**Hand-over after the visit: enclosed carton collator**

The customer fits out packing lines for medicine makers and wants a collator from us: a guarded machine that gathers filled cartons into rows of seven for a bundler. Today two people do it by hand and miscount. They would take 20 a year and install them with their own fitters, so it needs hand tools, trade spares and a belt-high view of the work.

**Cartons:** 70 mm across the line, 50 mm along it, 95 mm high, 0.3 kg at most. They arrive upright and touching, at 30 a minute, and at 60 after a stop. Printed faces must not be marked.

**Neighbours:** The upstream conveyor delivers at 815 mm above the floor. It has a 12 mm locating pin on its centreline at 784 mm. Its guard tunnel will be brought up to our entry. The bundler stands at the opposite end and takes each row lengthwise, 375 mm (±5) to the right of the entry line, at 805 to 825 mm.

**Space:** 2,200 mm long, 1,350 wide and 2,000 high with doors shut. Jams must be reachable from both sides. The goods lift allows 400 kg.

**Supply:** 230 V single phase, 380 W; air at 6 bar, G1/4.

**Duty and room:** two shifts, dry packing hall, wiped down daily, no hosing.

**Rules:** openings to ISO 13857, interlocks to ISO 14119, conveyor nips to EN 619.

**Price:** they will pay about 35,000 euros, so it has to cost us no more than 20,000 to build.

Our shop is a normal special-machine builder's: sheet metal, welding, machining, plastics, assembly and panel wiring. Suppliers cover castings, mouldings, extrusions, gears, grinding, heat treatment, coatings and circuit boards.

The designer's answer:

**Seven touching cartons, and the eighth**

Seven cartons make a row 350 mm long and 2.1 kg at most. At 60 a minute a row is due every 7 s. A pick-up head with suction cups could do that, but it needs two driven axes and vacuum, and the price speaks against it. I let the cartons run on a belt against a stop and push the row off sideways.

The eighth carton is the difficulty. It touches the seventh, so no gate can drop between them. I hold it by its sides instead. Two guides close on the waiting cartons, and a fence on the pusher shuts the lane while the pusher is out.

Each guide is a 15 mm aluminium plate on two 12 mm rods in bronze bushes. A 25 mm air cylinder pulls it shut with (25² − 10²) × π/4 × 0.6 = 247 N. The cylinder lies 84 mm below the rods' middle and the bushes span 93 mm, so friction takes about 2 × 0.15 × 84/93 = 27% and 180 N remains. That could crush a carton, so the carton must not be the stop. The tie bar outside lands on the guide block after 23 mm. The acetal liners then stand 72 mm apart, and foam pads on the last 80 mm stand 66 mm apart. Each pad gives 2 mm, and that squeeze is all the carton feels.

**375 mm sideways with a 100 mm stroke**

One long push to the bundler's line would need about 380 mm of stroke. That moves the slide and the left guard wall out by 280 mm, and the machine becomes 1,432 mm wide over its handles. The limit is 1,350. So I stroke only 100 mm. The face starts 6 mm from the row and moves it 94 mm onto a dead plate, and each row shoves those before it. Four more carton widths bring the foremost row to 94 + 4 × 70 = 374 mm, on an outfeed belt that runs to the rear.

The pusher then moves five rows: 35 × 0.3 = 10.5 kg, or 62 N at a friction of 0.6. A 20 mm cylinder gives 188 N. It lies under the slide plate, 79 mm below the push line. Plain bushes in the 62 mm long carriage would lose about 2 × 0.15 × 79/61 = 39% of the thrust, so I use ball bushings on two hardened 16 mm shafts. At 0.4 m/s, carriage and cartons (about 15 kg) carry 1.2 J. The 5 J shock absorbers leave 3.8 J for the cylinder's thrust, enough for 20 mm at 188 N.

**Two belts from one set of parts**

The lane belt is 65 mm wide and slides on a 4 mm stainless bed. Its front roller is only 20 mm thick, so the belt drives from 24 mm behind the nose, under half a carton's length; an acetal plate bridges the rest. The rear roller is 40 mm, rubber-covered. The row steps down 0.5 mm onto the dead plate and again onto the outfeed belt, so that no carton catches.

A full lane holds 15 cartons, 44 N. If all of that were friction, the roller would need 44 × 0.0215 = 0.9 N·m. Four rows on the outfeed, 82 N, need 1.8 N·m. A 90 W motor with a 10:1 worm reducer gives 4 N·m and about 18 m/min. The outfeed repeats the lane's rollers, yoke, nose block, bearings and gearmotor, which saves drawings, set-ups and spares.

**What carries it**

The base is welded from 50 × 3 mm steel tube. Welding pulls it, so eight pads on top are faced in one set-up afterwards. On them lies a 20 mm aluminium deck of 35 kg. In steel it would weigh 102 kg, and with the machine near 340 kg that breaks the lift's limit.

Two 20 mm milled cheeks carry the lane, guides and slide. They are one part, used left and right. Two dowels place the left one, 250 mm apart. Deck and cheek are drilled in separate set-ups, so the rear dowel stands in a slot with ±1 mm of room along the lane; the right cheek floats on its screws.

At 20 a year no tooling pays. Blocks and plates are milled, shafts and rollers turned, and covers laser-cut and folded. Aluminium serves for most milled parts and stainless for rollers, plates and tube around the cartons. An 80 mm column carries the head plate with lamp and terminal box. An arm on it holds a plate with no tooling.

**Keeping hands out within 2,200 mm**

A guard under 2,000 mm high can be leaned over if its top is open, so this one has a roof. The frame is 40 × 2 mm stainless tube, with 5 mm polycarbonate routed flat. The bent floors are PET, which bends hot without drying. Two hinged doors on each side, which shut on a post between them, give access to jams; with one, the last 700 mm or so of the outfeed inside the guard would lie behind a fixed pane.

The outfeed leaves through a tunnel 118 mm wide and 105 mm high inside, with the lane's drive roller about 860 mm from its mouth. Outside the guard, the bed forks round the outfeed's drive roller, within 5 mm of it. The infeed is harder: the guides begin 120 mm behind the entry. A tunnel of our own that kept hands 850 mm away would make the machine over 2,650 mm long. I rely on the upstream tunnel, and a coded switch behind the nose stops the machine if it is missing.

**Wires, air and the order of building**

The cabinet hangs on the left with its desk towards the operator. Emergency stop, door switches and tunnel switch go to a safety relay, which drops two contactors and a two-channel dump valve. Each rear door's switch is wired in series with the front one's. Cables and 6 mm hoses pass the deck through grommets; the guides' sensor cables hang in loops. Motors, reducers, cylinders, valves, sensors and switchgear are catalogue parts.

The frame is welded, faced and coated, then takes the deck with the air set. The conveyor is built on the bench and lowered onto the dowels. Gearmotor, guides and slide follow, then cabinet, guard frame with its rear pane, outfeed and dead plate, and the other panels and covers last. The belts have laced joints, so a fitter changes one by drawing a pin. With its guide's table off, a guide cylinder lifts out, because its rod lies in an open slot.

**Check against the note**

- Rate: guides 0.4 s, pusher out 0.9 and back 0.6, guides 0.4, refill 1.3, so 3.6 s against 7. Met on paper; to be tested with cartons.
- Carton 0.3 kg: the pusher has the thrust, 62 N against 188 N. The middle of its face lies 39 mm below the cover's 4 mm sheet. If only the sheet's two 36 mm tongues on the carriage held it, the full thrust would stress them with 188 × 39 / (72 × 4² / 6) = 38 N/mm². The beds under the two belts, 66 × 4 mm on spacers up to 400 mm apart, carry 44 and 82 N. All 82 N in the middle of one span would give 82 × 400 / 4 / (66 × 4² / 6) = 47 N/mm²; spread under the cartons, the load bends the bed by 0.3 mm. The stainless steel stands about 200 N/mm², so nothing here is stiffened, and the face is rated for 10.5 kg and the beds for 45 and 83 N. Five of the heaviest rows at the pusher, and belts full of the heaviest cartons, are to be tested. Marking of print: to be tested.
- Entry at 815 mm with a 12 mm socket at 784: met for a pin up to 13 mm long, where the yoke can stand; its length is to be asked. Exit at 374 mm (370 to 380) and 814 mm high (805 to 825): met with 70 mm cartons. The foremost row's middle lies 4.5 widths from the pusher face, so cartons 0.9 mm narrower use up the 4 mm; the customer must state their tolerance before release.
- Size: 1,936 mm long, 1,198 wide over isolator and door handles, 1,760 high, or 1,790 with the feet run out. Met.
- Access from both sides: met by the two front doors for the lane, though the lane's first 300 mm lie under the hood and must be reached forwards from them; met from the right for the dead plate and, by the rear door, for the last 700 mm or so of the outfeed inside the guard. From the left the dead plate's far edge is some 780 mm away and the outfeed 820, so those reaches are to be tried.
- Belt-high view: met from the right, where the rail ends at 750 mm, below the belt. On the left a rail crosses it at 821 to 861 mm and must come down if the customer needs the view there, though the pusher and its cover, up to 889 mm high, would still hide most of the row.
- Hand tools and trade spares: met, since belts, gearmotors, cylinders and sensors are catalogue parts held by a pin, screws or nuts.
- Mass: about 344 kg from the parts' sizes and weights. To be weighed.
- Supply: 230 V and G1/4 met. Two motors at about 60% efficiency take 300 W and the 24 V side 43 W, before losses in inverters and power supply. That leaves 37 W for those losses, to be checked against the makers' data before release. The 380 W is to be tested.
- ISO 13857: met at the outfeed tunnel; at the infeed only with the upstream tunnel closed on the mouth, and since the switch proves only that it is there, the customer must confirm before release that it is at least 850 − 103 = 747 mm long, since the guides' photocells with their screws stand 17 mm ahead of the plates, and no more than 120 mm wide inside; the guard's other gaps are to be measured. ISO 14119 and EN 619: designed for, to be tested.
- Duty of two shifts: to be tested. Daily wiping: paint, aluminium, stainless and plastics suit it, but some cleaners crack polycarbonate, so the customer must name theirs.
- Cost: not costed; parts and hours must be priced against the 20,000 euros before release. Air cylinders, shared belt parts and the lack of tooling serve it; the rear doors with their coded switches and wiring add to it.

I accept some weak spots. The guides and rails suit one carton width. The row sensor must not be set 69 to 76 mm above the belt, where a cover's edge hides the carton. The outfeed motor stands 72 mm further back than its belt, so the bundler must leave that corner free. That stays open until the customer confirms it; if not, the gearmotor must be turned round, which cuts the 72 mm to about 22.

design.py (build123d, millimetres) builds the pieces and their assembly, and ends with product, the parts list, where each made piece names the folder of its shop programs. Its other words: bodies: what moves as one, the first standing still; joins: how the copies of a body hold; joints: a tree, each at 0 in the pose drawn; holds_by: the pair that keeps a setting, or hand, or load; stops: copies that meet at the end of a range; couples: gears, screws, belts and cables; cables: drawn only; order: each copy with the way it comes from, and how far; show: about six seconds of the product at work; carries: the load of its use; yearly: how many are made in a year; spec: the ratings, loads, sizes and flows of such a product; drives: what moves each axis; tools: tool points with their payload; unit: two parts of one bought reducer or screw. Part 1 of 5:

FILE: design.py
"""Enclosed pharmaceutical carton collator: belt lane, two air-driven guides, a cross pusher and an outfeed belt inside a clear guard.

x runs across the lane from the belt's middle, y along it from the front of the guard posts, z up from the floor.
"""
from collections import Counter
from functools import cache
from math import atan, ceil, cos, degrees, pi, radians, sin, sqrt, tan

from build123d import *


X, Y, Z = Vector(1, 0, 0), Vector(0, 1, 0), Vector(0, 0, 1)
LEFT, RIGHT = SIDES = (-1, 1)

# ---------------------------------------------------------------- standard sizes
CAP, BUTTON, SUNK, HEX, GRUB = "ISO4762", "ISO7380", "ISO10642", "ISO4017", "ISO4026"
SCREW_NAME = {CAP: "Cap screw", BUTTON: "Button screw", SUNK: "Countersunk screw", HEX: "Hex bolt", GRUB: "Set screw"}
PITCH = {3: 0.5, 4: 0.7, 5: 0.8, 6: 1, 8: 1.25, 10: 1.5, 12: 1, 16: 2}  # M12 is fine
TAP_DRILL = {3: 2.5, 4: 3.3, 5: 4.2, 6: 5, 8: 6.8, 10: 8.5, 12: 11, 16: 14}
CLEARANCE = {3: 3.4, 4: 4.5, 5: 5.5, 6: 6.6, 8: 9, 10: 11}
CAP_HEAD = {3: 5.5, 4: 7, 5: 8.5, 6: 10, 8: 13, 10: 16}
BUTTON_HEAD = {3: 5.7, 4: 7.6, 5: 9.5, 6: 10.5}
SUNK_HEAD = 2.24  # diameters
CAP_KEY = {3: 2.5, 4: 3, 5: 4, 6: 5, 8: 6, 10: 8}
SMALL_KEY = {3: 2, 4: 2.5, 5: 3, 6: 4}
WASHERS = {"Guard washer": (6.4, 20, 2), "Washer M8": (8.4, 16, 1.6), "Washer M6": (6.4, 12, 1.6), "Washer M5": (5.3, 10, 1), "Washer M4": (4.3, 9, 0.8),
           "Shaft washer": (5.3, 20, 2)}  # bore, outside, thickness
NUTS = {"Nut M6": (6, 10, 5.2), "Thin nut M8": (8, 13, 4), "Lock nut M12": (12, 18, 6), "Foot nut": (16, 24, 14.8), "Gland nut": (16, 22, 5), "Nose nut": (22, 30, 8)}  # thread, flats, height
LEAD_IN, SHAFT_PLAY, PILOT_PLAY, KEY_PLAY = 0.5, 0.02, 0.04, 0.3
BEARING_GRIP, SEAT_GRIP, SEAT_PLAY = 0.01, 0.01, 0.01  # a bearing ring that turns is tight (M7, m5), one that stands slides (H7, g6)
RIVET_NUTS = {4: (6, 3, 8), 6: (9, 4, 11)}  # thread: hole, and the depths at which the thread starts and ends as set
CUTTER_CORNER = 8.5
ROWS, COUNT = [], Counter()


def aim(point, way, across=None):
    """A place at point whose z axis runs along way."""
    return Plane(origin=point, z_dir=way, x_dir=across or (Y if abs(way.dot(Y)) < 0.5 and abs(way.dot(Z)) < 0.999 else X)).location


def numbered(name, count):
    COUNT[name] += count
    return [f"{name}-{n + 1}" for n in range(COUNT[name] - count, COUNT[name])]


class Span:
    """The room that a piece takes in the machine. The piece's origin is its middle."""

    def __init__(self, xs, ys, zs):
        (self.x0, self.x1), (self.y0, self.y1), (self.z0, self.z1) = sorted(xs), sorted(ys), sorted(zs)
        self.x, self.y, self.z = sum(xs) / 2, sum(ys) / 2, sum(zs) / 2
        self.size = self.dx, self.dy, self.dz = self.x1 - self.x0, self.y1 - self.y0, self.z1 - self.z0
        self.at = Pos(self.x, self.y, self.z)

    def on(self, side):
        return Pos(side * self.x, self.y, self.z)

    def holds(self, point):
        return all(abs(offset) <= size / 2 for offset, size in zip(point - self.at.position, self.size))

    def plane(self, plane):
        """A sketch plane through the piece's middle, on which the machine's coordinates hold."""
        middle = self.at.position
        return Plane(origin=plane.z_dir * middle.dot(plane.z_dir) - middle, x_dir=plane.x_dir, z_dir=plane.z_dir)


class Screws:
    """A row of like screws. They bear at seats, point along way, and pass through grip before their thread holds."""

    def __init__(self, kind, d, length, way, seats, grip=0, washer=None, nut=False, hole=None, counterbore=0, riveted=False):
        self.kind, self.d, self.length, self.way, self.grip, self.washer, self.counterbore = kind, d, length, way, grip, washer, counterbore
        self.seats, self.hole = [Vector(s) for s in seats], hole or CLEARANCE[d]
        self.lift = WASHERS[washer][2] if washer else 0
        self.thread_depth = ceil(length - self.lift - grip + 2 * PITCH[d])
        self.name = f"{SCREW_NAME[kind]} M{d}x{length}"
        self.copies = numbered(self.name, len(seats))
        self.washers = numbered(washer, len(seats)) if washer else []
        self.nuts, self.nut_washers = (numbered(name, len(seats) * nut) for name in ("Nut M6", "Nut washer"))
        self.rivet_nuts = numbered(f"Rivet nut M{d}", len(seats) * riveted)
        ROWS.append(self)

    def moved(self, place):
        """The same row on another copy of its pieces."""
        way, seats = (place * Pos(self.way)).position - place.position, [(place * Pos(seat)).position for seat in self.seats]
        return Screws(self.kind, self.d, self.length, way, seats, self.grip, self.washer, hole=self.hole, counterbore=self.counterbore)

    def mirrored(self, y):
        """The same row, mirrored along the lane about y."""
        way, seats = Vector(self.way.X, -self.way.Y, self.way.Z), [Vector(seat.X, 2 * y - seat.Y, seat.Z) for seat in self.seats]
        return Screws(self.kind, self.d, self.length, way, seats, self.grip, self.washer, hole=self.hole, counterbore=self.counterbore, riveted=bool(self.rivet_nuts))


def about(middle, size):
    return middle - size / 2, middle + size / 2


def guard_screws(way, seats, length=16, layers=1, nut=False):
    return Screws(BUTTON, 6, length, way, seats, layers * PANE, "Guard washer", nut, hole=8)


def pane_screws(way, seats):
    return Screws(BUTTON, 6, 20, way, seats, PANE, "Guard washer", hole=8, riveted=True)


def cover_screws(way, seats):
    return Screws(BUTTON, 6, 12, way, seats, SKIN, hole=7.5, riveted=True)


# ---------------------------------------------------------------- base
BASE = Span((-280, 300), (332, 1470), (130, 598))
TUBE, TUBE_WALL, TUBE_CORNER = 50, 3, 5
FRAME_X, FRAME_Y, FRAME_Z = about(BASE.x, BASE.dx - TUBE), about(BASE.y, BASE.dy - TUBE), about(BASE.z, BASE.dz - TUBE)
FOOT_X, FOOT_Y = (-294, 234), about(BASE.y, 1012)
FOOT_PAD, FOOT_STEM, FOOT_HEIGHT = 105, 16, 162
FOOT_BAR = Span((-330, BASE.x1), about(FOOT_Y[0], 60), (BASE.z0 - 20, BASE.z0))
DECK = Span((BASE.x0, BASE.x1 + 2), (BASE.y0, BASE.y1), (610, 630))
DECK_PAD, PAD_STOCK, TAP_ROOM = (40, 40, DECK.z0 - BASE.z1), 3, 14  # the pads are faced and tapped in the welded frame
DECK_PAD_Y = [BASE.y + 170 * k for k in (-3, -1, 1, 3)]
DECK_PADS = [Pos(x, y, (BASE.z1 + DECK.z0) / 2) for x in FRAME_X for y in DECK_PAD_Y]
DECK_SCREWS = Screws(CAP, 10, 30, -Z, [(p.position.X, p.position.Y, DECK.z1) for p in DECK_PADS], DECK.dz)
GROMMET_HOLE, GROMMET_BORE, CABLE_HOLE = 50, 44, 14
HOSE_X, HOSE_Y = 70, 470
DECK_GROMMETS = [(-HOSE_X, HOSE_Y), (HOSE_X, HOSE_Y), (-110, 920), (215, 500)]
SKIN = 1.5
COVER_Z = (BASE.z0 + 1, BASE.z1)
RAIL_HOLES = [BASE.y + 90 * k for k in range(-5, 6, 2)]
END_HOLES = [(x, z) for x in about(BASE.x, 420) for z in FRAME_Z]
FRONT_COVER = Span((BASE.x0, BASE.x1), (BASE.y0 - SKIN, BASE.y0), COVER_Z)
REAR_COVER = Span((BASE.x0, BASE.x1), (BASE.y1, BASE.y1 + SKIN), COVER_Z)
LEFT_COVER = Span((BASE.x0 - SKIN, BASE.x0), (BASE.y0, BASE.y1), COVER_Z)
BULGE_X, BULGE_TOP, BULGE_KNEE, BULGE_FOOT = 365, 550, 258, 224
RIGHT_COVER = Span((BASE.x1, BULGE_X + SKIN), (BASE.y0 + SKIN, BASE.y1 - SKIN), COVER_Z)
BULGE_END = Span((BASE.x1, BULGE_X + SKIN), (BASE.y0, BASE.y0 + SKIN), (BULGE_FOOT - SKIN, BULGE_TOP + SKIN))
HATCH = Span((10, 265), (FRONT_COVER.y0 - SKIN, FRONT_COVER.y0), about(324, 284))
HATCH_OPENING = (160, 220)
AIR_INLET, AIR_INLET_HOLE = Vector(200, BASE.y1, 470), 16.5
FRONT_COVER_SCREWS = cover_screws(Y, [(x, FRONT_COVER.y0, z) for x, z in END_HOLES])
REAR_COVER_SCREWS = cover_screws(-Y, [(x, REAR_COVER.y1, z) for x, z in END_HOLES])
RIGHT_COVER_SCREWS = cover_screws(-X, [(BASE.x1 + SKIN, y, z) for y in RAIL_HOLES for z in FRAME_Z])
LEFT_COVER_SCREWS = cover_screws(X, [(LEFT_COVER.x0, y, z) for z, ys in zip(FRAME_Z, (RAIL_HOLES, RAIL_HOLES[3:])) for y in ys])
HATCH_SCREWS = Screws(BUTTON, 6, 12, Y, [(33, HATCH.y0, HATCH.z), *((242, HATCH.y0, z) for z in about(HATCH.z, 238))], 2 * SKIN, "Guard washer")
CLINCH_HOLE = 8.7

# ---------------------------------------------------------------- A1: conveyor
BELT_TOP, BELT_WIDTH, BELT_THICK = 815, 65, 1.5
BELT_STRETCH = 0.003  # the belts are bought so much shorter than they run
ROLLER_D, IDLER_D, ROLLER_LENGTH, LAGGING = 40, 20, 70, 2
CROWN = (0.5, 17)  # the idler is so much thinner at each end, over that length, to keep the belt in the middle
ROLLER_Z, IDLER_Z = (BELT_TOP - BELT_THICK - d / 2 for d in (ROLLER_D, IDLER_D))
IDLER_Y, DRIVE_Y, TAKE_UP = -233, 705, (-2, 8)  # the belt drives from 24 behind the nose, under half a carton's length
SIDE_PLATE = Span((46, 54), (-257, 735), (750, 810.5))
BED_ENDS = (19, 23)  # from the idler and from the drive roller
BED = Span(about(0, 66), (IDLER_Y + BED_ENDS[0], DRIVE_Y - BED_ENDS[1]), (809.5, BELT_TOP - BELT_THICK))
SPACER_Y, SPACER_PITCH = (-65, 110, 460, 650), 16
SPACER = Span(about(0, 2 * SIDE_PLATE.x0), about(SPACER_Y[0], 30), (BED.z0 - 16, BED.z0))
NOSE = Span(about(0, 2 * SIDE_PLATE.x0), (SIDE_PLATE.y0, SIDE_PLATE.y0 + 10), (760, 808))
NOSE_SOCKET, JACK_PITCH, JACK_SINK = 12, 42, 6
STEP_DOWN = 0.5  # at each hand-over, so that no carton catches
TRANSFER, TRANSFER_LIP = Span(about(0, 71), (NOSE.y0, IDLER_Y - 9), (NOSE.z1, BELT_TOP - STEP_DOWN)), 1
YOKE, YOKE_BRIDGE = Span(about(0, 2 * SIDE_PLATE.x0 - 0.1), about(IDLER_Y, 18), (774, 810)), 790
SPINDLE_LENGTH, SPINDLE_SHOULDER, IDLER_BORE = 74, 10, 14
IDLER_END_PLAY, SPACER_RING = 0.4, 1.5  # the spindle's shoulders locate the idler, and the yoke clamps the spindle alone
TUNNEL_SWITCH = Span((-SIDE_PLATE.x0, -28), (NOSE.y1 + 1, NOSE.y1 + 41), (SIDE_PLATE.z0, 772))  # made only while the tunnel of the conveyor upstream closes the mouth
LOW_RAIL = Span((36, 56), (-262, -116), (SIDE_PLATE.z1, 830))
RAIL_LEAD = (6, 35)  # the lane opens by so much a side, over that length
CHEEK = Span((135, 155), (-110, 750), (DECK.z1, 837))
CHEEK_STEP_Y, CHEEK_LOW, CHEEK_NOTCH_Y, CHEEK_NOTCH_Z, CHEEK_BOSS_Y = 128, 797, (205, 320), 745, 668
CHEEK_WINDOW_Z, CHEEK_WINDOW, ROD_SLOT = 700, 40, 14  # the guide cylinder lifts out through the slot
STAY_Y = (-100, 590)
STAY = Span((SIDE_PLATE.x1, CHEEK.x0), about(STAY_Y[0], 20), (757, 787))
TIE_ROD_D, TIE_ROD_Z = 12, 802
STAY_HOLES = [*((y, z) for y in STAY_Y for z in about(STAY.z, 16)), (STAY_Y[0], TIE_ROD_Z)]
DOWEL_D, DOWEL_LENGTH, DOWEL_Y = 6, 24, (445, 695)
DOWEL_DEPTH = DOWEL_LENGTH / 2 + 2
DOWEL_SLOT = (DOWEL_D + 2, DOWEL_D + PILOT_PLAY)  # length, width: the front dowel places the cheek, the rear one stands in this slot and only squares it
DOWELS = [Vector(-CHEEK.x, y, DECK.z1) for y in DOWEL_Y]  # the left cheek is located; the right one floats on its screws
BEARINGS = {"688": (8, 16, 5, 10.6), "6002": (15, 32, 9, 20.4)}  # bore, outside, width, inner ring
HOUSING_D, HOUSING_THICK, HOUSING_PILOT, HOUSING_PILOT_LENGTH, HOUSING_LIP, HOUSING_SQUARE = 64, 12, 40, 4, 27, 36
SHAFT_D, JOURNAL_D, STUB_D, SHAFT_PASSAGE = 20, 15, 14, 24
GEARBOX_OUT, GEARBOX_WIDTH, HUB_LENGTH, HUB_D = 90, 100, 104, 26
GEARBOX_X = -CHEEK.x1 - GEARBOX_OUT
GEARBOX_LENGTH, GEARBOX_TOP, GEARBOX_BOTTOM, WORM_OFFSET, WORM_D, WHEEL_D = 100, 44, 66, 40, 18, 61
MOTOR_FACE, MOTOR_FLANGE, MOTOR_SPIGOT, MOTOR_CIRCLE, MOTOR_SHAFT, FLANGE_THICK = 82, 80, 50, 65, 9, 6  # IEC 56 B14
MOTOR_D, MOTOR_LENGTH = 108, 170
CIRCLIP, CIRCLIP_GROOVE = (27.3, 33.7, 1.2), 1.3  # DIN 472 32: inside, groove diameter, thickness; it locates the bearing beside the gearbox
FLOAT, JOURNAL_END = 1.5, 11  # the other bearing stands so far off its housing's lip
ROLLER_KEY, STUB_KEY = (6, 40, 3.5), (5, 36, 3)  # DIN 6885 A: width, length, depth in the shaft
TORQUE_ARM = Span((GEARBOX_X + GEARBOX_WIDTH / 2, GEARBOX_X + GEARBOX_WIDTH / 2 + 4), about(DRIVE_Y, 80), about(ROLLER_Z, 80))
TORQUE_PIN, TORQUE_SPACER_D = (DRIVE_Y - 75, ROLLER_Z - 24), 20
GEARBOX_AT, MOTOR_AT = Pos(GEARBOX_X, DRIVE_Y, ROLLER_Z), aim((GEARBOX_X, DRIVE_Y + MOTOR_FACE, ROLLER_Z - WORM_OFFSET), Y)
HOUSING_AT = {s: aim((s * CHEEK.x1, DRIVE_Y, ROLLER_Z), X * s) for s in SIDES}
DRIVE_AT, IDLER_AT = aim((0, DRIVE_Y, ROLLER_Z), X, Z), aim((0, IDLER_Y, IDLER_Z), X, Z)
BED_SCREWS = Screws(SUNK, 4, 12, -Z, [(0, y, BED.z1) for y in SPACER_Y], BED.dz)
SPACER_SCREWS = {s: Screws(CAP, 6, 20, X * -s, [(s * SIDE_PLATE.x1, y, SPACER.z) for m in SPACER_Y for y in about(m, SPACER_PITCH)], SIDE_PLATE.dx) for s in SIDES}
STAY_INNER_SCREWS = {s: Screws(CAP, 6, 20, X * s, [(s * SIDE_PLATE.x0, y, z) for y, z in STAY_HOLES], SIDE_PLATE.dx) for s in SIDES}
STAY_OUTER_SCREWS = {s: Screws(CAP, 6, 30, X * -s, [(s * CHEEK.x1, y, z) for y, z in STAY_HOLES], CHEEK.dx) for s in SIDES}
SPINDLE_SCREWS = {s: Screws(CAP, 4, 30, X * -s, [(s * SIDE_PLATE.x1, IDLER_Y, IDLER_Z)], SIDE_PLATE.x1 - SPINDLE_LENGTH / 2, "Washer M4") for s in SIDES}
YOKE_SCREWS = {s: Screws(CAP, 4, 16, X * -s, [(s * SIDE_PLATE.x1, IDLER_Y, (YOKE.z0 + YOKE_BRIDGE) / 2)], SIDE_PLATE.dx, "Washer M4") for s in SIDES}
NOSE_SCREWS = {s: Screws(CAP, 4, 20, X * -s, [(s * SIDE_PLATE.x1, NOSE.y, z) for z in about(NOSE.z, 30)], SIDE_PLATE.dx) for s in SIDES}
JACK_SCREWS = Screws(CAP, 6, 25, Y, [(x, NOSE.y0 + JACK_SINK, NOSE.z) for x in about(0, JACK_PITCH)], YOKE.y0 - NOSE.y0 - JACK_SINK, counterbore=JACK_SINK)
TRANSFER_SCREWS = Screws(SUNK, 3, 12, -Z, [(x, NOSE.y, TRANSFER.z1) for x in about(0, 40)], TRANSFER.dz)
TUNNEL_SWITCH_SCREWS = Screws(CAP, 4, 25, -X, [(TUNNEL_SWITCH.x1, y, TUNNEL_SWITCH.z) for y in about(TUNNEL_SWITCH.y, 26)], TUNNEL_SWITCH.dx)
LOW_RAIL_SCREWS = {s: Screws(SUNK, 4, 25, -Z, [(s * SIDE_PLATE.x, y, LOW_RAIL.z1) for y in about(LOW_RAIL.y, 48)], LOW_RAIL.dz) for s in SIDES}
CHEEK_SCREWS = Screws(CAP, 8, 40, Z, [(s * CHEEK.x, y, DECK.z0) for s in SIDES for y in (410, 570, 730)], DECK.dz, "Washer M8", hole=10)
HOUSING_SCREWS = {s: Screws(CAP, 5, 20, X * -s, [(s * (CHEEK.x1 + HOUSING_THICK), y, z) for y in about(DRIVE_Y, HOUSING_SQUARE) for z in about(ROLLER_Z, HOUSING_SQUARE)], HOUSING_THICK) for s in SIDES}
ROLLER_GRUB = Screws(GRUB, 5, 6, Z, [(0, DRIVE_Y, ROLLER_Z - SHAFT_D / 2 - 6)], -3)
SHAFT_END_SCREW = Screws(BUTTON, 5, 12, X, [(GEARBOX_X - HUB_LENGTH / 2, DRIVE_Y, ROLLER_Z)], 1, "Shaft washer")
MOTOR_BOLTS = {s: Screws(HEX, 5, 16, Y, [MOTOR_AT.position + (s * MOTOR_CIRCLE / sqrt(8), -FLANGE_THICK, z) for z in about(0, MOTOR_CIRCLE / sqrt(2))], FLANGE_THICK) for s in SIDES}
TORQUE_ARM_SCREWS = Screws(BUTTON, 6, 12, -X, [(TORQUE_ARM.x1, y, z) for y in about(DRIVE_Y, 42) for z in about(ROLLER_Z, 42)], TORQUE_ARM.dx)
TORQUE_PIN_SCREW = Screws(CAP, 8, 55, X, [(TORQUE_ARM.x0, *TORQUE_PIN)], -CHEEK.x1 - TORQUE_ARM.x0)

# ---------------------------------------------------------------- A2, A3: guides (sizes of the right one)
TABLE = Span((SIDE_PLATE.x1, 152), (-142, CHEEK_STEP_Y), (CHEEK.z1, 845))
GUIDE = Span((62, 77), (-133, 130), (850, 1005))
GRIP = Span((GUIDE.x0 - 6, GUIDE.x0), (50, GUIDE.y1), (GUIDE.z0, GUIDE.z1))  # shut, the foam pads stand 66 apart and hold the first waiting carton
LINER = Span((GUIDE.x0 - 3, GUIDE.x0), (GUIDE.y0 + 8, GRIP.y0), (GUIDE.z0, GUIDE.z1))
BLOCK = Span((108, 203), (-40, 0), (TABLE.z1, 930))
ROD_D, ROD_Z, ROD_PLAY = 12, (870, 910), 0.04
BUSH_D, BUSH_LENGTH = 16, 20
PAD = Span((GUIDE.x1, GUIDE.x1 + 6), about(BLOCK.y, 60), (855, 925))
COLLARS = {12: (22, 8), 16: (30, 12)}  # bore: outside, width
TIE_BAR = Span((226, 238), about(BLOCK.y, 20), (794, 926))
GUIDE_IN, GUIDE_OUT = TIE_BAR.x0 - BLOCK.x1, BLOCK.x0 - PAD.x1 - COLLARS[ROD_D][1]
COMPACT_Z, COMPACT_SIDE, COMPACT_LENGTH, COMPACT_BORE, COMPACT_ROD, COMPACT_SQUARE = 806, 40, 79, 25, 10, 26  # ISO 21287, 25 x 40
COMPACT_PORTS, REED_OFFSET = (14, 65), 12  # behind the front face; beside the ports
COMPACT_AT = {s: aim((s * CHEEK.x0, BLOCK.y, COMPACT_Z), X * s, -Z) for s in SIDES}
EYE, EYE_PITCH = Span(about(GUIDE.x, 20), (GUIDE.y0 - 14, GUIDE.y0), (884, 910)), 16
EYE_SHIFTS = (-EYE_PITCH, EYE_PITCH, 84)  # pairs of tapped holes: the beam can be set a pitch lower or higher, or near the top
TABLE_SCREWS = {s: Screws(BUTTON, 6, 20, -Z, [(s * CHEEK.x, y, TABLE.z1) for y in (-88, 50)], TABLE.dz) for s in SIDES}
BLOCK_SCREWS = {s: Screws(CAP, 6, 20, Z, [(s * 122, y, TABLE.z0) for y in about(BLOCK.y, 26)], TABLE.dz) for s in SIDES}
ROD_SINK = 6.5  # the rods' screws float in their holes, and are tightened once the rods lie in the bushes
GUIDE_SCREWS = {s: Screws(CAP, 6, 30, X * s, [(s * (GUIDE.x0 + ROD_SINK), BLOCK.y, z) for z in ROD_Z], GUIDE.dx + PAD.dx - ROD_SINK, counterbore=ROD_SINK) for s in SIDES}
TIE_BAR_SCREWS = {s: Screws(CAP, 6, 20, X * -s, [(s * (TIE_BAR.x1 - ROD_SINK), BLOCK.y, z) for z in ROD_Z], TIE_BAR.dx - ROD_SINK, counterbore=ROD_SINK) for s in SIDES}
LINER_SCREWS = {s: Screws(SUNK, 3, 10, X * s, [(s * LINER.x0, y, z) for y in about(LINER.y, LINER.dy - 30) for z in about(LINER.z, LINER.dz - 30)], LINER.dx) for s in SIDES}
COMPACT_SCREWS = {s: Screws(CAP, 5, 30, X * -s, [(s * CHEEK.x1, y, z) for y in about(BLOCK.y, COMPACT_SQUARE) for z in about(COMPACT_Z, COMPACT_SQUARE)], CHEEK.dx) for s in SIDES}
EYE_SCREWS = {s: Screws(CAP, 3, 20, Y, [(s * EYE.x, EYE.y0, z) for z in about(EYE.z, EYE_PITCH)], EYE.dy) for s in SIDES}
JUNCTION_POST = Span((-205, -CHEEK.x1), (80, 100), (695, 895))
JUNCTION = Span((-200, -160), (55, JUNCTION_POST.y0), (700, 772))
JUNCTION_PORTS = (714, 736, 758)
JUNCTION_POST_SCREWS = Screws(CAP, 6, 30, -X, [(-CHEEK.x0, JUNCTION_POST.y, z) for z in (730, 820)], CHEEK.dx)
CLIP_CABLE, CLIP_WALL, CLIP_REACH = 8, 1.5, 15
CLIP_AT = aim((CHEEK.x1, JUNCTION_POST.y, JUNCTION_POST_SCREWS.seats[0].Z), X, Z)
CLIP_SCREW = Screws(CAP, 6, 30, -X, [CLIP_AT.position + X * CLIP_WALL], CHEEK.dx + CLIP_WALL, nut=True)
JUNCTION_SCREWS = Screws(CAP, 4, 35, Y, [(JUNCTION.x, JUNCTION.y0, z) for z in about(JUNCTION.z, 56)], JUNCTION.dy)

# ---------------------------------------------------------------- A4: cross slide
STROKE = 100
CARTON_SIZE, ROW_COUNT, PARTING_Y = (70, 50, 95), 7, GUIDE.y1 + 6  # a full row ends at the parting line, between the guides and the fence
CARTON = Span(about(0, CARTON_SIZE[0]), (PARTING_Y - CARTON_SIZE[1], PARTING_Y), (BELT_TOP, BELT_TOP + CARTON_SIZE[2]))  # the first that waits
ROW = Span((CARTON.x0, CARTON.x1), (PARTING_Y, PARTING_Y + ROW_COUNT * CARTON.dy), (CARTON.z0, CARTON.z1))
CARTON_ROW = [CARTON.y + CARTON.dy * (k + 1) for k in range(ROW_COUNT)]
SLIDE_PLATE = Span((-362, -55), (150, 572), (CHEEK_LOW, 809))
SLIDE_PLATE_STEP = (-300, 432)
CROSS_D, CROSS_Y, CROSS_Z = 16, (180, 400), 858
OUTER_BLOCK = Span((SLIDE_PLATE.x0, SLIDE_PLATE.x0 + 12), about(CROSS_Y[0], 60), (SLIDE_PLATE.z1, 910))
INNER_BLOCK = Span((SLIDE_PLATE.x1 - 10, SLIDE_PLATE.x1), about(CROSS_Y[0], 32), (SLIDE_PLATE.z1, 876))
INNER_BLOCKS = [(INNER_BLOCK.x, CROSS_Y[0]), (INNER_BLOCK.x, CROSS_Y[1]), (SLIDE_PLATE.x0 + 7, CROSS_Y[1])]
UPRIGHT_WIDTH, BRIDGE_TOP = 36, 840
CARRIAGE = Span((-228, -166), (CROSS_Y[0] - UPRIGHT_WIDTH / 2, CROSS_Y[1] + UPRIGHT_WIDTH / 2), (817, 885))
BALL_BUSH_D, BALL_BUSH_LENGTH = 24, 30  # KH1630
RAM_Z, STRIKER_Y = 770, 235
LUG = Span((CARRIAGE.x1 - 12, CARRIAGE.x1), about(CARRIAGE.y, 30), (756, CARRIAGE.z0))
LUGS = [(LUG.x, CARRIAGE.y), (CARRIAGE.x0 + LUG.dx / 2, STRIKER_Y)]
LUG_SLOT = (STROKE + LUG.dx + 6, LUG.dy + 10)
RAM_BRACKET = Span((-240, -230), about(CARRIAGE.y, 44), (750, SLIDE_PLATE.z0))
RAM_NOSE, RAM_NOSE_LENGTH, RAM_CAP, RAM_BARREL, RAM_BORE, RAM_ROD, RAM_LENGTH, RAM_REACH = 22, 20, 27, 22, 20, 8, 168, 44  # ISO 6432, 20 x 100
RAM_PORTS = (10, RAM_LENGTH - 10)
RAM_AT = aim((RAM_BRACKET.x0, CARRIAGE.y, RAM_Z), X, Y)
COUPLING_LENGTH, COUPLING_STUD = 28, 18
DAMPER_LENGTH, DAMPER_STANDOUT = 56, 22
DAMPER_TIPS = {LEFT: CARRIAGE.x0, RIGHT: CARRIAGE.x0 + LUG.dx + STROKE}
DAMPER_BRACKETS = {s: Span((x + s * DAMPER_STANDOUT, x + s * (DAMPER_STANDOUT + 10)), about(STRIKER_Y, 36), (755, SLIDE_PLATE.z0)) for s, x in DAMPER_TIPS.items()}
PUSHER_FACE = Span((-49, -41), (PARTING_Y + 8, ROW.y1 - 13), (BELT_TOP + 2, 880))
CARTON_TRAVEL = STROKE - (CARTON.x0 - PUSHER_FACE.x1)
ROWS_X = [CARTON_TRAVEL + CARTON.dx * k for k in range(5)]  # each row shoves those before it on: four lie on the dead plate, the fifth on the outfeed
OUT_X = ROWS_X[-1]
PUSHER_COVER, PUSHER_SHEET = Span((-165, PUSHER_FACE.x0), (146, 455), (822, CARRIAGE.z1 + 4)), 4
PUSHER_SKIRT, PUSHER_SKIRT_Z = 170, 845
FENCE, FENCE_SHEET = Span((-150, -42), (PARTING_Y + 5, 175), (BELT_TOP + 2, PUSHER_COVER.z1 + 2)), 2
DRIVE_COVER, DRIVE_COVER_SHEET, DRIVE_SKIRT_Y = Span((PUSHER_COVER.x0, -52), (458, 880), (850, PUSHER_COVER.z1)), 3, 600
DRIVE_COVER_SLOT = ((-84, 610), (48, 8))
COVER_POSTS = [(-185, 565), (-105, 545), (-115, 850)]
COVER_POST = Span(about(COVER_POSTS[0][0], 40), about(COVER_POSTS[0][1], 20), (DECK.z1, DRIVE_COVER.z1 - DRIVE_COVER_SHEET))
DEAD_PLATE = Span((34, OUT_X - 37), (118, 725), (SIDE_PLATE.z1, BELT_TOP - STEP_DOWN))
DEAD_PLATE_FRONT, DEAD_PLATE_SIDE, DEAD_PLATE_REAR = (CHEEK.x1 + 3, CHEEK_STEP_Y + 4), (OUT_X - 61, 504), (180, 662)  # inside corners
POST_D, TABLE_POSTS, SLIDE_POST = 20, [(230, 400), (230, 645)], (-262, 420)
END_STOP, END_STOP_HEEL, END_STOP_RANGE = Span((-34, DEAD_PLATE.x1 - 2), (ROW.y1, ROW.y1 + 12), (DEAD_PLATE.z1, 877)), 40, 5  # slots let it be set to the row's true length
END_STOP_STEP = (110, 24)  # beyond this x it falls at 45 degrees to a rail of that height
FRONT_RAIL = Span((DEAD_PLATE_FRONT[0] + 2, DEAD_PLATE.x1 - 2), (GUIDE.y1 - 10, GUIDE.y1), (DEAD_PLATE.z1, DEAD_PLATE.z1 + 20))
SENSOR_D, SENSOR_LENGTH = 12, 62
FULL_EYE = Vector(OUTER_BLOCK.x1 + 16, CARTON_ROW[0] + 2, 900)  # looks over the pusher at the last carton of a full row
SLIDE_SCREWS = Screws(CAP, 6, 25, -Z, [(-CHEEK.x, 160, SLIDE_PLATE.z1), (-CHEEK.x, 345, SLIDE_PLATE.z1), (-CHEEK.x, SLIDE_POST[1], SLIDE_PLATE.z1), (*SLIDE_POST, SLIDE_PLATE.z1)], SLIDE_PLATE.dz)
OUTER_BLOCK_SCREWS = Screws(CAP, 6, 25, Z, [(OUTER_BLOCK.x, y, SLIDE_PLATE.z0) for y in about(OUTER_BLOCK.y, 36)], SLIDE_PLATE.dz)
INNER_BLOCK_SCREWS = Screws(CAP, 5, 20, Z, [(x, y, SLIDE_PLATE.z0) for x, m in INNER_BLOCKS for y in about(m, 20)], SLIDE_PLATE.dz)
CROSS_GRUBS = Screws(GRUB, 5, 6, -Z, [(x, y, CROSS_Z + CROSS_D / 2 + 6) for x, y in INNER_BLOCKS], -5)
LUG_SCREWS = Screws(CAP, 6, 35, -Z, [(x, y, BRIDGE_TOP) for x, m in LUGS for y in about(m, 16)], BRIDGE_TOP - CARRIAGE.z0)
RAM_BRACKET_SCREWS = Screws(CAP, 5, 20, -Z, [(RAM_BRACKET.x, y, SLIDE_PLATE.z1) for y in about(RAM_BRACKET.y, 30)], SLIDE_PLATE.dz)
DAMPER_BRACKET_SCREWS = Screws(CAP, 5, 20, -Z, [(b.x, y, SLIDE_PLATE.z1) for b in DAMPER_BRACKETS.values() for y in about(STRIKER_Y, 22)], SLIDE_PLATE.dz)
PUSHER_COVER_SCREWS = Screws(BUTTON, 5, 12, -Z, [(CARRIAGE.x + 18 * s, y + 10 * s, PUSHER_COVER.z1) for y in CROSS_Y for s in SIDES], PUSHER_SHEET)
PUSHER_FACE_SCREWS = Screws(SUNK, 4, 12, -X, [(PUSHER_FACE.x1, y, PUSHER_FACE.z) for y in (215, 325, 435)], PUSHER_FACE.dx)
FENCE_SCREWS = Screws(BUTTON, 4, 6, -Z, [(x, 164, FENCE.z1) for x in (-135, -80)], FENCE_SHEET)
PUSHER_TOP_SCREWS = Screws(BUTTON, 4, 6, -Z, [(x, y, PUSHER_COVER.z1) for x, y in ((-80, 365), (-145, 240))])  # they shut the holes for size parts
DRIVE_COVER_SCREWS = Screws(BUTTON, 5, 12, -Z, [(x, y, DRIVE_COVER.z1) for m, y in COVER_POSTS for x in about(m, 22)], DRIVE_COVER_SHEET)
COVER_POST_SCREWS = Screws(CAP, 6, 30, Z, [(x, y, DECK.z0) for m, y in COVER_POSTS for x in about(m, 22)], DECK.dz)
POST_SCREWS = Screws(CAP, 6, 30, Z, [(x, y, DECK.z0) for x, y in (*TABLE_POSTS, SLIDE_POST)], DECK.dz)
RAIL_SCREW_Y = (170, 360, 560, 880, 1200, 1515)
DEAD_PLATE_SCREWS = Screws(SUNK, 4, 12, -Z, [(x, y, DEAD_PLATE.z1) for x, y in (*((SIDE_PLATE.x, y) for y in RAIL_SCREW_Y[:3]), *((OUT_X - SIDE_PLATE.x, y) for y in RAIL_SCREW_Y[:2]), *TABLE_POSTS)], DEAD_PLATE.dz)
END_STOP_SCREWS = Screws(CAP, 5, 16, Z, [(x, END_STOP.y, DEAD_PLATE.z0) for x in (75, 185, 295)], DEAD_PLATE.dz, "Washer M5")
FRONT_RAIL_SCREWS = Screws(CAP, 5, 16, Z, [(x, FRONT_RAIL.y, DEAD_PLATE.z0) for x in about(FRONT_RAIL.x, 100)], DEAD_PLATE.dz, "Washer M5")

# ---------------------------------------------------------------- A6: outfeed belt to the rear, built from the lane's rollers, bearings and gearmotor
OUT_DROP, OUT_IDLER_Y, OUT_DRIVE_Y = 2 * STEP_DOWN, PARTING_Y - 2, 1580
OUT_FRONT, OUT_REAR = Pos(OUT_X, OUT_IDLER_Y - IDLER_Y, -OUT_DROP), Pos(OUT_X, OUT_DRIVE_Y - DRIVE_Y, -OUT_DROP)  # from the lane's two ends to the outfeed's
OUT_AXIS = (OUT_REAR * DRIVE_AT).position
OUT_PLATES = {s: Span(about(OUT_X + s * SIDE_PLATE.x, SIDE_PLATE.dx), (SIDE_PLATE.y0 + OUT_FRONT.position.Y, OUT_DRIVE_Y + 35), (SIDE_PLATE.z0 - OUT_DROP, OUT_AXIS.Z + HOUSING_D / 2)) for s in SIDES}
OUT_PLATE, OUT_BOSS_Y = OUT_PLATES[RIGHT], OUT_DRIVE_Y - 28
OUT_BED = Span(about(OUT_X, SPACER.dx - 2), (OUT_IDLER_Y + BED_ENDS[0], OUT_DRIVE_Y), (BED.z0 - OUT_DROP, BED.z1 - OUT_DROP))
BED_FORK, FORK_DEPTH, FORK_WIDTH = 36, 17, ROLLER_LENGTH + 4  # EN 619: outside the guard the bed fills the frame and forks round the drive roller, within 5 of it
OUT_SPACER_Y, OUT_FOOT_Y, FOOT_SCREW_X = (302, 700, 1100, 1481), (440, 1330, 1481), about(OUT_X, 36)  # the last of each shuts the rear pane's window under the belt
OUT_SPACERS = [*((y, SPACER.z - OUT_DROP) for y in OUT_SPACER_Y), *((y, OUT_PLATE.z0 + SPACER.dz / 2) for y in OUT_FOOT_Y)]
OUT_BRACKET, OUT_BRACKET_KNEE = Span((226, OUT_PLATE.x1), about(OUT_FOOT_Y[0], 20), (DECK.z1, OUT_PLATE.z0)), (296, 719)
OUT_RAILS = {s: Span((OUT_X + s * 39, OUT_X + s * 59), (y, OUT_DRIVE_Y - 38), (SIDE_PLATE.z1, SIDE_PLATE.z1 + 20)) for s, y in ((LEFT, DEAD_PLATE_SIDE[1] + 2), (RIGHT, FRONT_RAIL.y1))}
OUT_SHEET, RAIL_MITRE = 1.5, 20
TUNNEL = Span((OUT_RAILS[LEFT].x0 - OUT_SHEET, OUT_RAILS[RIGHT].x1 + OUT_SHEET), (1400, OUT_RAILS[RIGHT].y1), (SIDE_PLATE.z1 + 1, CARTON.z1 + 11))  # ISO 13857: under 120 clear, and 850 from every drive inside
NIP_COVER = Span(about(OUT_X, SPACER.dx - 1), (OUT_FOOT_Y[2] - 8, OUT_DRIVE_Y + ROLLER_D / 2 + 6), (OUT_PLATE.z0 - OUT_SHEET, OUT_AXIS.Z + 8))  # 3 from the belt
OUT_WINDOW = Span(about(OUT_X, 128), (BASE.y1, BASE.y1), (OUT_PLATE.z0 - 4, TUNNEL.z1 + 2))
OUT_EYE = Vector(OUT_RAILS[RIGHT].x1, END_STOP.y1 + 30, BELT_TOP + 37)  # sees a row leave, or the outfeed back up
EYE_BRACKET = Span((OUT_RAILS[RIGHT].x1, OUT_RAILS[RIGHT].x1 + 10), about(OUT_EYE.Y, 30), (SIDE_PLATE.z1, OUT_EYE.Z + 15))
OUT_DRIVE_AT, OUT_GEARBOX_AT = aim(OUT_AXIS, -X, Z), Pos(OUT_PLATE.x1 + GEARBOX_OUT, OUT_DRIVE_Y, OUT_AXIS.Z) * Rot(90, 0, 180)  # the motor hangs down
OUT_GEAR = OUT_GEARBOX_AT * GEARBOX_AT.inverse()
OUT_MOTOR_AT, OUT_TORQUE_ARM = OUT_GEAR * MOTOR_AT, OUT_GEAR * TORQUE_ARM.at
OUT_TORQUE_PIN = (OUT_REAR * Pos(SIDE_PLATE.x1, *TORQUE_PIN)).position
OUT_HOUSING_AT = {s: aim(OUT_AXIS + X * (s * SIDE_PLATE.x1), X * s) for s in SIDES}
OUT_GLAND = Vector(215, REAR_COVER.y1, 400)
OUT_BED_SCREWS = Screws(SUNK, 4, 12, -Z, [(OUT_X, y, OUT_BED.z1) for y in OUT_SPACER_Y], BED.dz)
OUT_SPACER_SCREWS = {s: Screws(CAP, 6, 20, X * -s, [(OUT_X + s * SIDE_PLATE.x1, y, z) for m, z in OUT_SPACERS for y in about(m, SPACER_PITCH)], SIDE_PLATE.dx) for s in SIDES}
OUT_SPINDLE_SCREWS, OUT_YOKE_SCREWS, OUT_NOSE_SCREWS = ({s: rows[s].moved(OUT_FRONT) for s in SIDES} for rows in (SPINDLE_SCREWS, YOKE_SCREWS, NOSE_SCREWS))
OUT_HOUSING_SCREWS = {s: HOUSING_SCREWS[s].moved(OUT_REAR * Pos(s * (SIDE_PLATE.x1 - CHEEK.x1), 0, 0)) for s in SIDES}
OUT_JACK_SCREWS, OUT_ROLLER_GRUB = JACK_SCREWS.moved(OUT_FRONT), ROLLER_GRUB.moved(OUT_REAR)
OUT_SHAFT_END_SCREW, OUT_TORQUE_ARM_SCREWS = SHAFT_END_SCREW.moved(OUT_GEAR), TORQUE_ARM_SCREWS.moved(OUT_GEAR)
OUT_MOTOR_BOLTS = {s: MOTOR_BOLTS[-s].moved(OUT_GEAR) for s in SIDES}
OUT_TORQUE_PIN_SCREW = Screws(CAP, 8, 50, -X, [OUT_TORQUE_PIN + X * TORQUE_PIN_SCREW.grip], TORQUE_PIN_SCREW.grip)
OUT_RAIL_SCREWS = {s: Screws(SUNK, 4, 30, -Z, [(OUT_PLATES[s].x, y, r.z1) for y in RAIL_SCREW_Y if y > r.y0], r.dz) for s, r in OUT_RAILS.items()}
TUNNEL_SCREWS = {s: Screws(BUTTON, 4, 10, X * -s, [(OUT_X + s * TUNNEL.dx / 2, y, r.z) for y in about(TUNNEL.y, 116)], OUT_SHEET) for s, r in OUT_RAILS.items()}
NIP_COVER_SCREWS = Screws(BUTTON, 6, 12, Z, [(x, OUT_FOOT_Y[2], NIP_COVER.z0) for x in FOOT_SCREW_X], OUT_SHEET)
EYE_BRACKET_SCREWS = Screws(CAP, 4, 20, -X, [(EYE_BRACKET.x1, y, OUT_RAILS[RIGHT].z) for y in about(EYE_BRACKET.y, 16)], EYE_BRACKET.dx)
OUT_FOOT_SCREWS = Screws(CAP, 6, 45, Z, [(x, y, OUT_BRACKET_KNEE[1]) for y in OUT_FOOT_Y[:2] for x in FOOT_SCREW_X], OUT_BRACKET.z1 - OUT_BRACKET_KNEE[1], "Washer M6", hole=7.5)
OUT_BRACKET_SCREWS = Screws(CAP, 8, 40, Z, [(x, y, DECK.z0) for y in OUT_FOOT_Y[:2] for x in (OUT_BRACKET.x0 + 15, OUT_BRACKET_KNEE[0] - 15)], DECK.dz)

# ---------------------------------------------------------------- column, head and A5
HEAD_PLATE = Span((-355, 535), (515, 945), (1370, 1380))
HEAD_OUTLINE = [(-355, 515), (290, 515), (290, 690), (535, 690), (535, 750), (290, 750), (290, 830), (205, 945), (140, 945), (140, 565), (-355, 565)]
COLUMN, COLUMN_WALL = Span(about(218, 80), about(770, 80), (DECK.z1, HEAD_PLATE.z0 - 2)), 12
HEAD_BLOCK = Span(about(COLUMN.x, 104), about(COLUMN.y, 104), (1295, HEAD_PLATE.z0))
COLUMN_PLAY = 1.5  # takes raw tube with its paint; the screws draw the column against the rear of the bore
PIPE, PIPE_WALL = Span(about(172, 40), about(915, 40), (DECK.z1, HEAD_PLATE.z0)), 10
SADDLE = 5
ARM = Span((-44, COLUMN.x1), (COLUMN.y1 - SADDLE, COLUMN.y1 + 20), (1138, 1178))
BACK_PLATE, BACK_PLATE_CORNER = Span((-168, 90), (ARM.y1, ARM.y1 + 4), (1040, 1214)), 20  # it carries no tooling
BACK_PLATE_HOLES = [(-35, 1197), (10, 1197)]
TERMINAL_BOX = Span((345, 545), (680, 760), (1170, HEAD_PLATE.z0))
BOX_ENTRIES = about(TERMINAL_BOX.x, 50)
LAMP_ROOT, LAMP_ARM, LAMP_LEAN = Vector(228, 600, HEAD_PLATE.z0), 150, 17
SENSOR_POST = Span(about(-330, 16), about(540, 16), (SLIDE_PLATE.z1, HEAD_PLATE.z0))
ROW_EYE, ROW_EYE_HEIGHTS = Vector(-303, (PUSHER_FACE.y1 + END_STOP.y0 - END_STOP_RANGE) / 2, BELT_TOP + 40), (10, 80)  # looks between the pusher face and the stop at its nearest
CLAMP, KNOB_LENGTH = Span(about(SENSOR_POST.x, 30), (ROW_EYE.Y - 14, 560), about(ROW_EYE.Z, 32)), 16
CLAMP_RANGE = [BELT_TOP + h - ROW_EYE.Z for h in ROW_EYE_HEIGHTS]
HEAD_WAYS = [(PIPE.x, PIPE.y), (LAMP_ROOT.X, LAMP_ROOT.Y), *((x, TERMINAL_BOX.y) for x in BOX_ENTRIES)]
COLUMN_SCREWS = Screws(CAP, 6, 35, Z, [(x, y, DECK.z0) for x in about(COLUMN.x, 48) for y in about(COLUMN.y, 48)], DECK.dz)
PIPE_FOOT_SCREWS = Screws(CAP, 5, 30, Z, [(x, PIPE.y, DECK.z0) for x in about(PIPE.x, PIPE.dx - PIPE_WALL)], DECK.dz)
PIPE_HEAD_SCREWS = Screws(CAP, 5, 20, -Z, [(x, PIPE.y, HEAD_PLATE.z1) for x in about(PIPE.x, PIPE.dx - PIPE_WALL)], HEAD_PLATE.dz)
HEAD_SCREWS = Screws(CAP, 6, 20, -Z, [*((x, y, HEAD_PLATE.z1) for x in about(COLUMN.x, 82) for y in about(COLUMN.y, 82)), (SENSOR_POST.x, SENSOR_POST.y, HEAD_PLATE.z1)], HEAD_PLATE.dz)
HEAD_BLOCK_SCREWS = Screws(CAP, 8, 25, -Y, [(COLUMN.x, HEAD_BLOCK.y1, z) for z in about(HEAD_BLOCK.z, 40)], HEAD_BLOCK.y1 - COLUMN.y1)
ARM_SCREWS = Screws(CAP, 8, 35, -Y, [(COLUMN.x, ARM.y1, z) for z in about(ARM.z, 20)], ARM.y1 - COLUMN.y1)
BACK_PLATE_SCREWS = Screws(BUTTON, 6, 16, -Y, [(x, BACK_PLATE.y1, ARM.z) for x in (-25, 70)], BACK_PLATE.dy)
BOX_SCREWS = Screws(CAP, 6, 20, -Z, [(x, TERMINAL_BOX.y, HEAD_PLATE.z1) for x in about(TERMINAL_BOX.x, 140)], HEAD_PLATE.dz)
LAMP_SCREWS = Screws(CAP, 5, 20, -Z, [(LAMP_ROOT.X, y, HEAD_PLATE.z1) for y in about(LAMP_ROOT.Y, 46)], HEAD_PLATE.dz)
SENSOR_POST_SCREW = Screws(CAP, 6, 25, Z, [(SENSOR_POST.x, SENSOR_POST.y, SLIDE_PLATE.z0)], SLIDE_PLATE.dz)

# ---------------------------------------------------------------- guard
GUARD = Span((-445, 597), (0, BASE.y1), (710, 1750))
POST, POST_WALL, POST_CORNER, PANE = 40, 2, 3, 5
WALL_X = {LEFT: GUARD.x0, RIGHT: GUARD.x1}
POST_X = {s: (x - s * POST, x) for s, x in WALL_X.items()}
POST_MID = {s: x - s * POST / 2 for s, x in WALL_X.items()}
FRONT_Y, REAR_Y, BETWEEN_Y, TOP_Z = (0, POST), (GUARD.y1 - POST, GUARD.y1), (POST, GUARD.y1 - POST), (GUARD.z1 - POST, GUARD.z1)
TOP_MID, REAR_MID = GUARD.z1 - POST / 2, GUARD.y1 - POST / 2
FRONT_POST = {LEFT: Span(POST_X[LEFT], FRONT_Y, (680, GUARD.z1)), RIGHT: Span(POST_X[RIGHT], FRONT_Y, (GUARD.z0, GUARD.z1))}
REAR_POST = {s: Span(POST_X[s], REAR_Y, (GUARD.z0, GUARD.z1)) for s in SIDES}
TOP_RAIL = {s: Span(POST_X[s], BETWEEN_Y, TOP_Z) for s in SIDES}
END_RAIL = Span((GUARD.x0 + POST, GUARD.x1 - POST), FRONT_Y, TOP_Z)
BOTTOM_RAIL = {s: Span(POST_X[s], BETWEEN_Y, (z, z + POST)) for s, z in ((LEFT, 821), (RIGHT, GUARD.z0))}
CROSSBAR = Span((END_RAIL.x0, 332), FRONT_Y, (1180, 1180 + POST))
STEP_POST = Span((CROSSBAR.x1 - POST, CROSSBAR.x1), FRONT_Y, (GUARD.z0, CROSSBAR.z0))

STEP_RAIL = Span((CROSSBAR.x1, END_RAIL.x1), FRONT_Y, (GUARD.z0, GUARD.z0 + POST))
BEARER_Z = (DECK.z1, GUARD.z0)
REAR_BEARER = Span((GUARD.x0, GUARD.x1), REAR_Y, BEARER_Z)
BEARER = {LEFT: Span((GUARD.x0, -160), about(1000, POST), BEARER_Z), RIGHT: Span((170, GUARD.x1), about(600, POST), BEARER_Z)}
RISER = Span(POST_X[LEFT], about(BEARER[LEFT].y, POST), (GUARD.z0, BOTTOM_RAIL[LEFT].z0))
SILL = Span((GUARD.x0 - 15, GUARD.x0), (0, GUARD.y1), (726, 801))
DOOR_SEAM, PANE_TOP = 760, GUARD.z1 - 3
DOOR = {s: Span((x, x + s * PANE), (48, DOOR_SEAM - 2), (BOTTOM_RAIL[s].z1 - 15, PANE_TOP)) for s, x in WALL_X.items()}
REAR_DOOR = {s: Span((d.x0, d.x1), (DOOR_SEAM + 2, GUARD.y1 - d.y0), (d.z0, d.z1)) for s, d in DOOR.items()}
DOOR_POST = {s: Span(POST_X[s], about(DOOR_SEAM + 8, POST), (BOTTOM_RAIL[s].z1, TOP_Z[0])) for s in SIDES}  # both doors of a side shut on it
STILE = {s: Span((x + s * PANE, x + s * (PANE + 15)), (DOOR_SEAM - 38, DOOR_SEAM - 8), (DOOR[s].z0, DOOR[s].z1)) for s, x in WALL_X.items()}  # stiffens the door's closing edge
REAR_STILE = {s: Span((r.x0, r.x1), about(2 * DOOR_POST[s].y - r.y, r.dy), (r.z0, r.z1)) for s, r in STILE.items()}
CORNER_PLATE = Span((GUARD.x0, GUARD.x0 + POST - 1), (115, 118), (GUARD.z0 - 10, BOTTOM_RAIL[LEFT].z0))  # shuts the gap between sill and hood before the cabinet
SPARE_POST_HOLES = (834, 902)
FRONT_PANE = Span((GUARD.x0, GUARD.x1), (-PANE, 0), (FRONT_POST[LEFT].z0, PANE_TOP))
STEP_PANE = Span((STEP_POST.x0, GUARD.x1), (-PANE, 0), (GUARD.z0, 1245))
REAR_PANE = Span((GUARD.x0, GUARD.x1), (GUARD.y1, GUARD.y1 + PANE), (680, PANE_TOP))
ROOF = Span((GUARD.x0, GUARD.x1), (0, GUARD.y1), (GUARD.z1, GUARD.z1 + PANE))
PANE_CORNER = 5
HINGE_Y, HINGE_Z, HINGE_OUT, HINGE_LENGTH, HINGE_LEAF, KNUCKLE, HINGE_HOLES = 44, (842, 1600), 17, 80, 40, 16, (25, 56)
FIXED_LEAF, DOOR_LEAF = 11, 9
REAR_HINGE_Y = GUARD.y1 - HINGE_Y
HINGES = [aim((WALL_X[s] + s * HINGE_OUT, y, z), Z * (-s * turn), X * -s) for y, turn in ((HINGE_Y, 1), (REAR_HINGE_Y, -1)) for s in SIDES for z in HINGE_Z]  # the front doors', then the rear doors'
HANDLE_Y, HANDLE_Z, HANDLE_PITCH, HANDLE_OUT, HANDLE_D = 695, 1275, 180, 42, 16
HANDLES = [aim((WALL_X[s] + s * PANE, y, HANDLE_Z), X * s, Z) for y in (HANDLE_Y, 2 * DOOR_POST[LEFT].y - HANDLE_Y) for s in SIDES]
DOOR_SWITCH, DOOR_KEY, SWITCH_PITCH, KEY_SINK = (24, 60, 25), (12, 60, 22), 40, 4.5
SWITCHES = [aim((WALL_X[s] - s * DOOR_KEY[0], DOOR_POST[s].y + face * POST / 2, HANDLE_Z), Y * face, X * s) for face in (-1, 1) for s in SIDES]
SWITCH_X = {s: x - s * (DOOR_KEY[0] + DOOR_SWITCH[0] / 2) for s, x in WALL_X.items()}
RAIL_CLIP_AT = aim((SWITCH_X[RIGHT] + CLIP_REACH, 700, BOTTOM_RAIL[RIGHT].z1), Z, -X)
TUBE_PLUGS = [aim((CROSSBAR.x1, CROSSBAR.y, CROSSBAR.z), X), *(aim((p.x, p.y, p.z0), -Z) for p in FRONT_POST.values())]
BEARER_PLUGS = [aim((b.x + s * b.dx / 2, b.y, b.z), X * s) for b in (*BEARER.values(), REAR_BEARER) for s in SIDES]
BEARER_BAR = Span((-240, BEARER[LEFT].x1), (BEARER[LEFT].y1, BEARER[LEFT].y1 + 30), (DECK.z1, DECK.z1 + 10))  # welded beside the bearer and drilled in the frame
BEARER_BARS = [(BEARER_BAR.x, BEARER_BAR.y), *((x, b.y0 - BEARER_BAR.dy / 2) for x, b in ((BEARER_BAR.x, REAR_BEARER), (220, BEARER[RIGHT]), (220, REAR_BEARER)))]
BEARER_SCREWS = Screws(CAP, 8, 30, -Z, [(x, y, BEARER_BAR.z1) for m, y in BEARER_BARS for x in about(m, 50)], BEARER_BAR.dz, "Washer M8", hole=10)
FRONT_PANE_SCREWS = pane_screws(Y, [(x, -PANE, z) for x, z in ((GUARD.x, TOP_MID), *((POST_MID[LEFT], z) for z in (700, 1232, 1700)), *((POST_MID[RIGHT], z) for z in (1420, 1700)))])
STEP_PANE_SCREWS = pane_screws(Y, [(x, -PANE, z) for x, z in ((STEP_POST.x, CROSSBAR.z), (POST_MID[RIGHT], 730), (POST_MID[RIGHT], 1232))])
STEP_POST_SCREW = Screws(BUTTON, 6, 16, Y, [(STEP_POST.x, STEP_POST.y0, 765)], washer="Guard washer", riveted=True)
REAR_PANE_SCREWS = pane_screws(-Y, [(GUARD.x, REAR_PANE.y1, TOP_MID), *((POST_MID[s], REAR_PANE.y1, z) for s in SIDES for z in (730, 1232, 1700))])
ROOF_SCREWS = pane_screws(-Z, [(POST_MID[s], GUARD.y + 630 * k, ROOF.z1) for s in SIDES for k in (-1, 0, 1)])
SILL_SCREWS = Screws(SUNK, 6, 25, X, [(SILL.x0, y, SILL.z) for y in (POST / 2, RISER.y, REAR_MID)], SILL.dx, riveted=True)
HINGE_POST_SCREWS = {s: Screws(SUNK, 6, 25, X * -s, [(x + s * FIXED_LEAF, HINGE_Y - HINGE_HOLES[0], z) for m in HINGE_Z for z in about(m, HINGE_HOLES[1])], FIXED_LEAF, riveted=True) for s, x in WALL_X.items()}
HINGE_DOOR_SCREWS = {s: Screws(BUTTON, 6, 16, X * s, [(x, HINGE_Y + HINGE_HOLES[0], z) for m in HINGE_Z for z in about(m, HINGE_HOLES[1])], PANE, "Washer M6") for s, x in WALL_X.items()}
HANDLE_SCREWS = {s: Screws(BUTTON, 6, 16, X * s, [(x, HANDLE_Y, z) for z in about(HANDLE_Z, HANDLE_PITCH)], PANE, "Guard washer") for s, x in WALL_X.items()}
SWITCH_SCREWS = {s: Screws(CAP, 4, 35, Y, [(x, DOOR_POST[s].y0 - DOOR_SWITCH[2], z) for z in about(HANDLE_Z, SWITCH_PITCH)], DOOR_SWITCH[2], riveted=True) for s, x in SWITCH_X.items()}
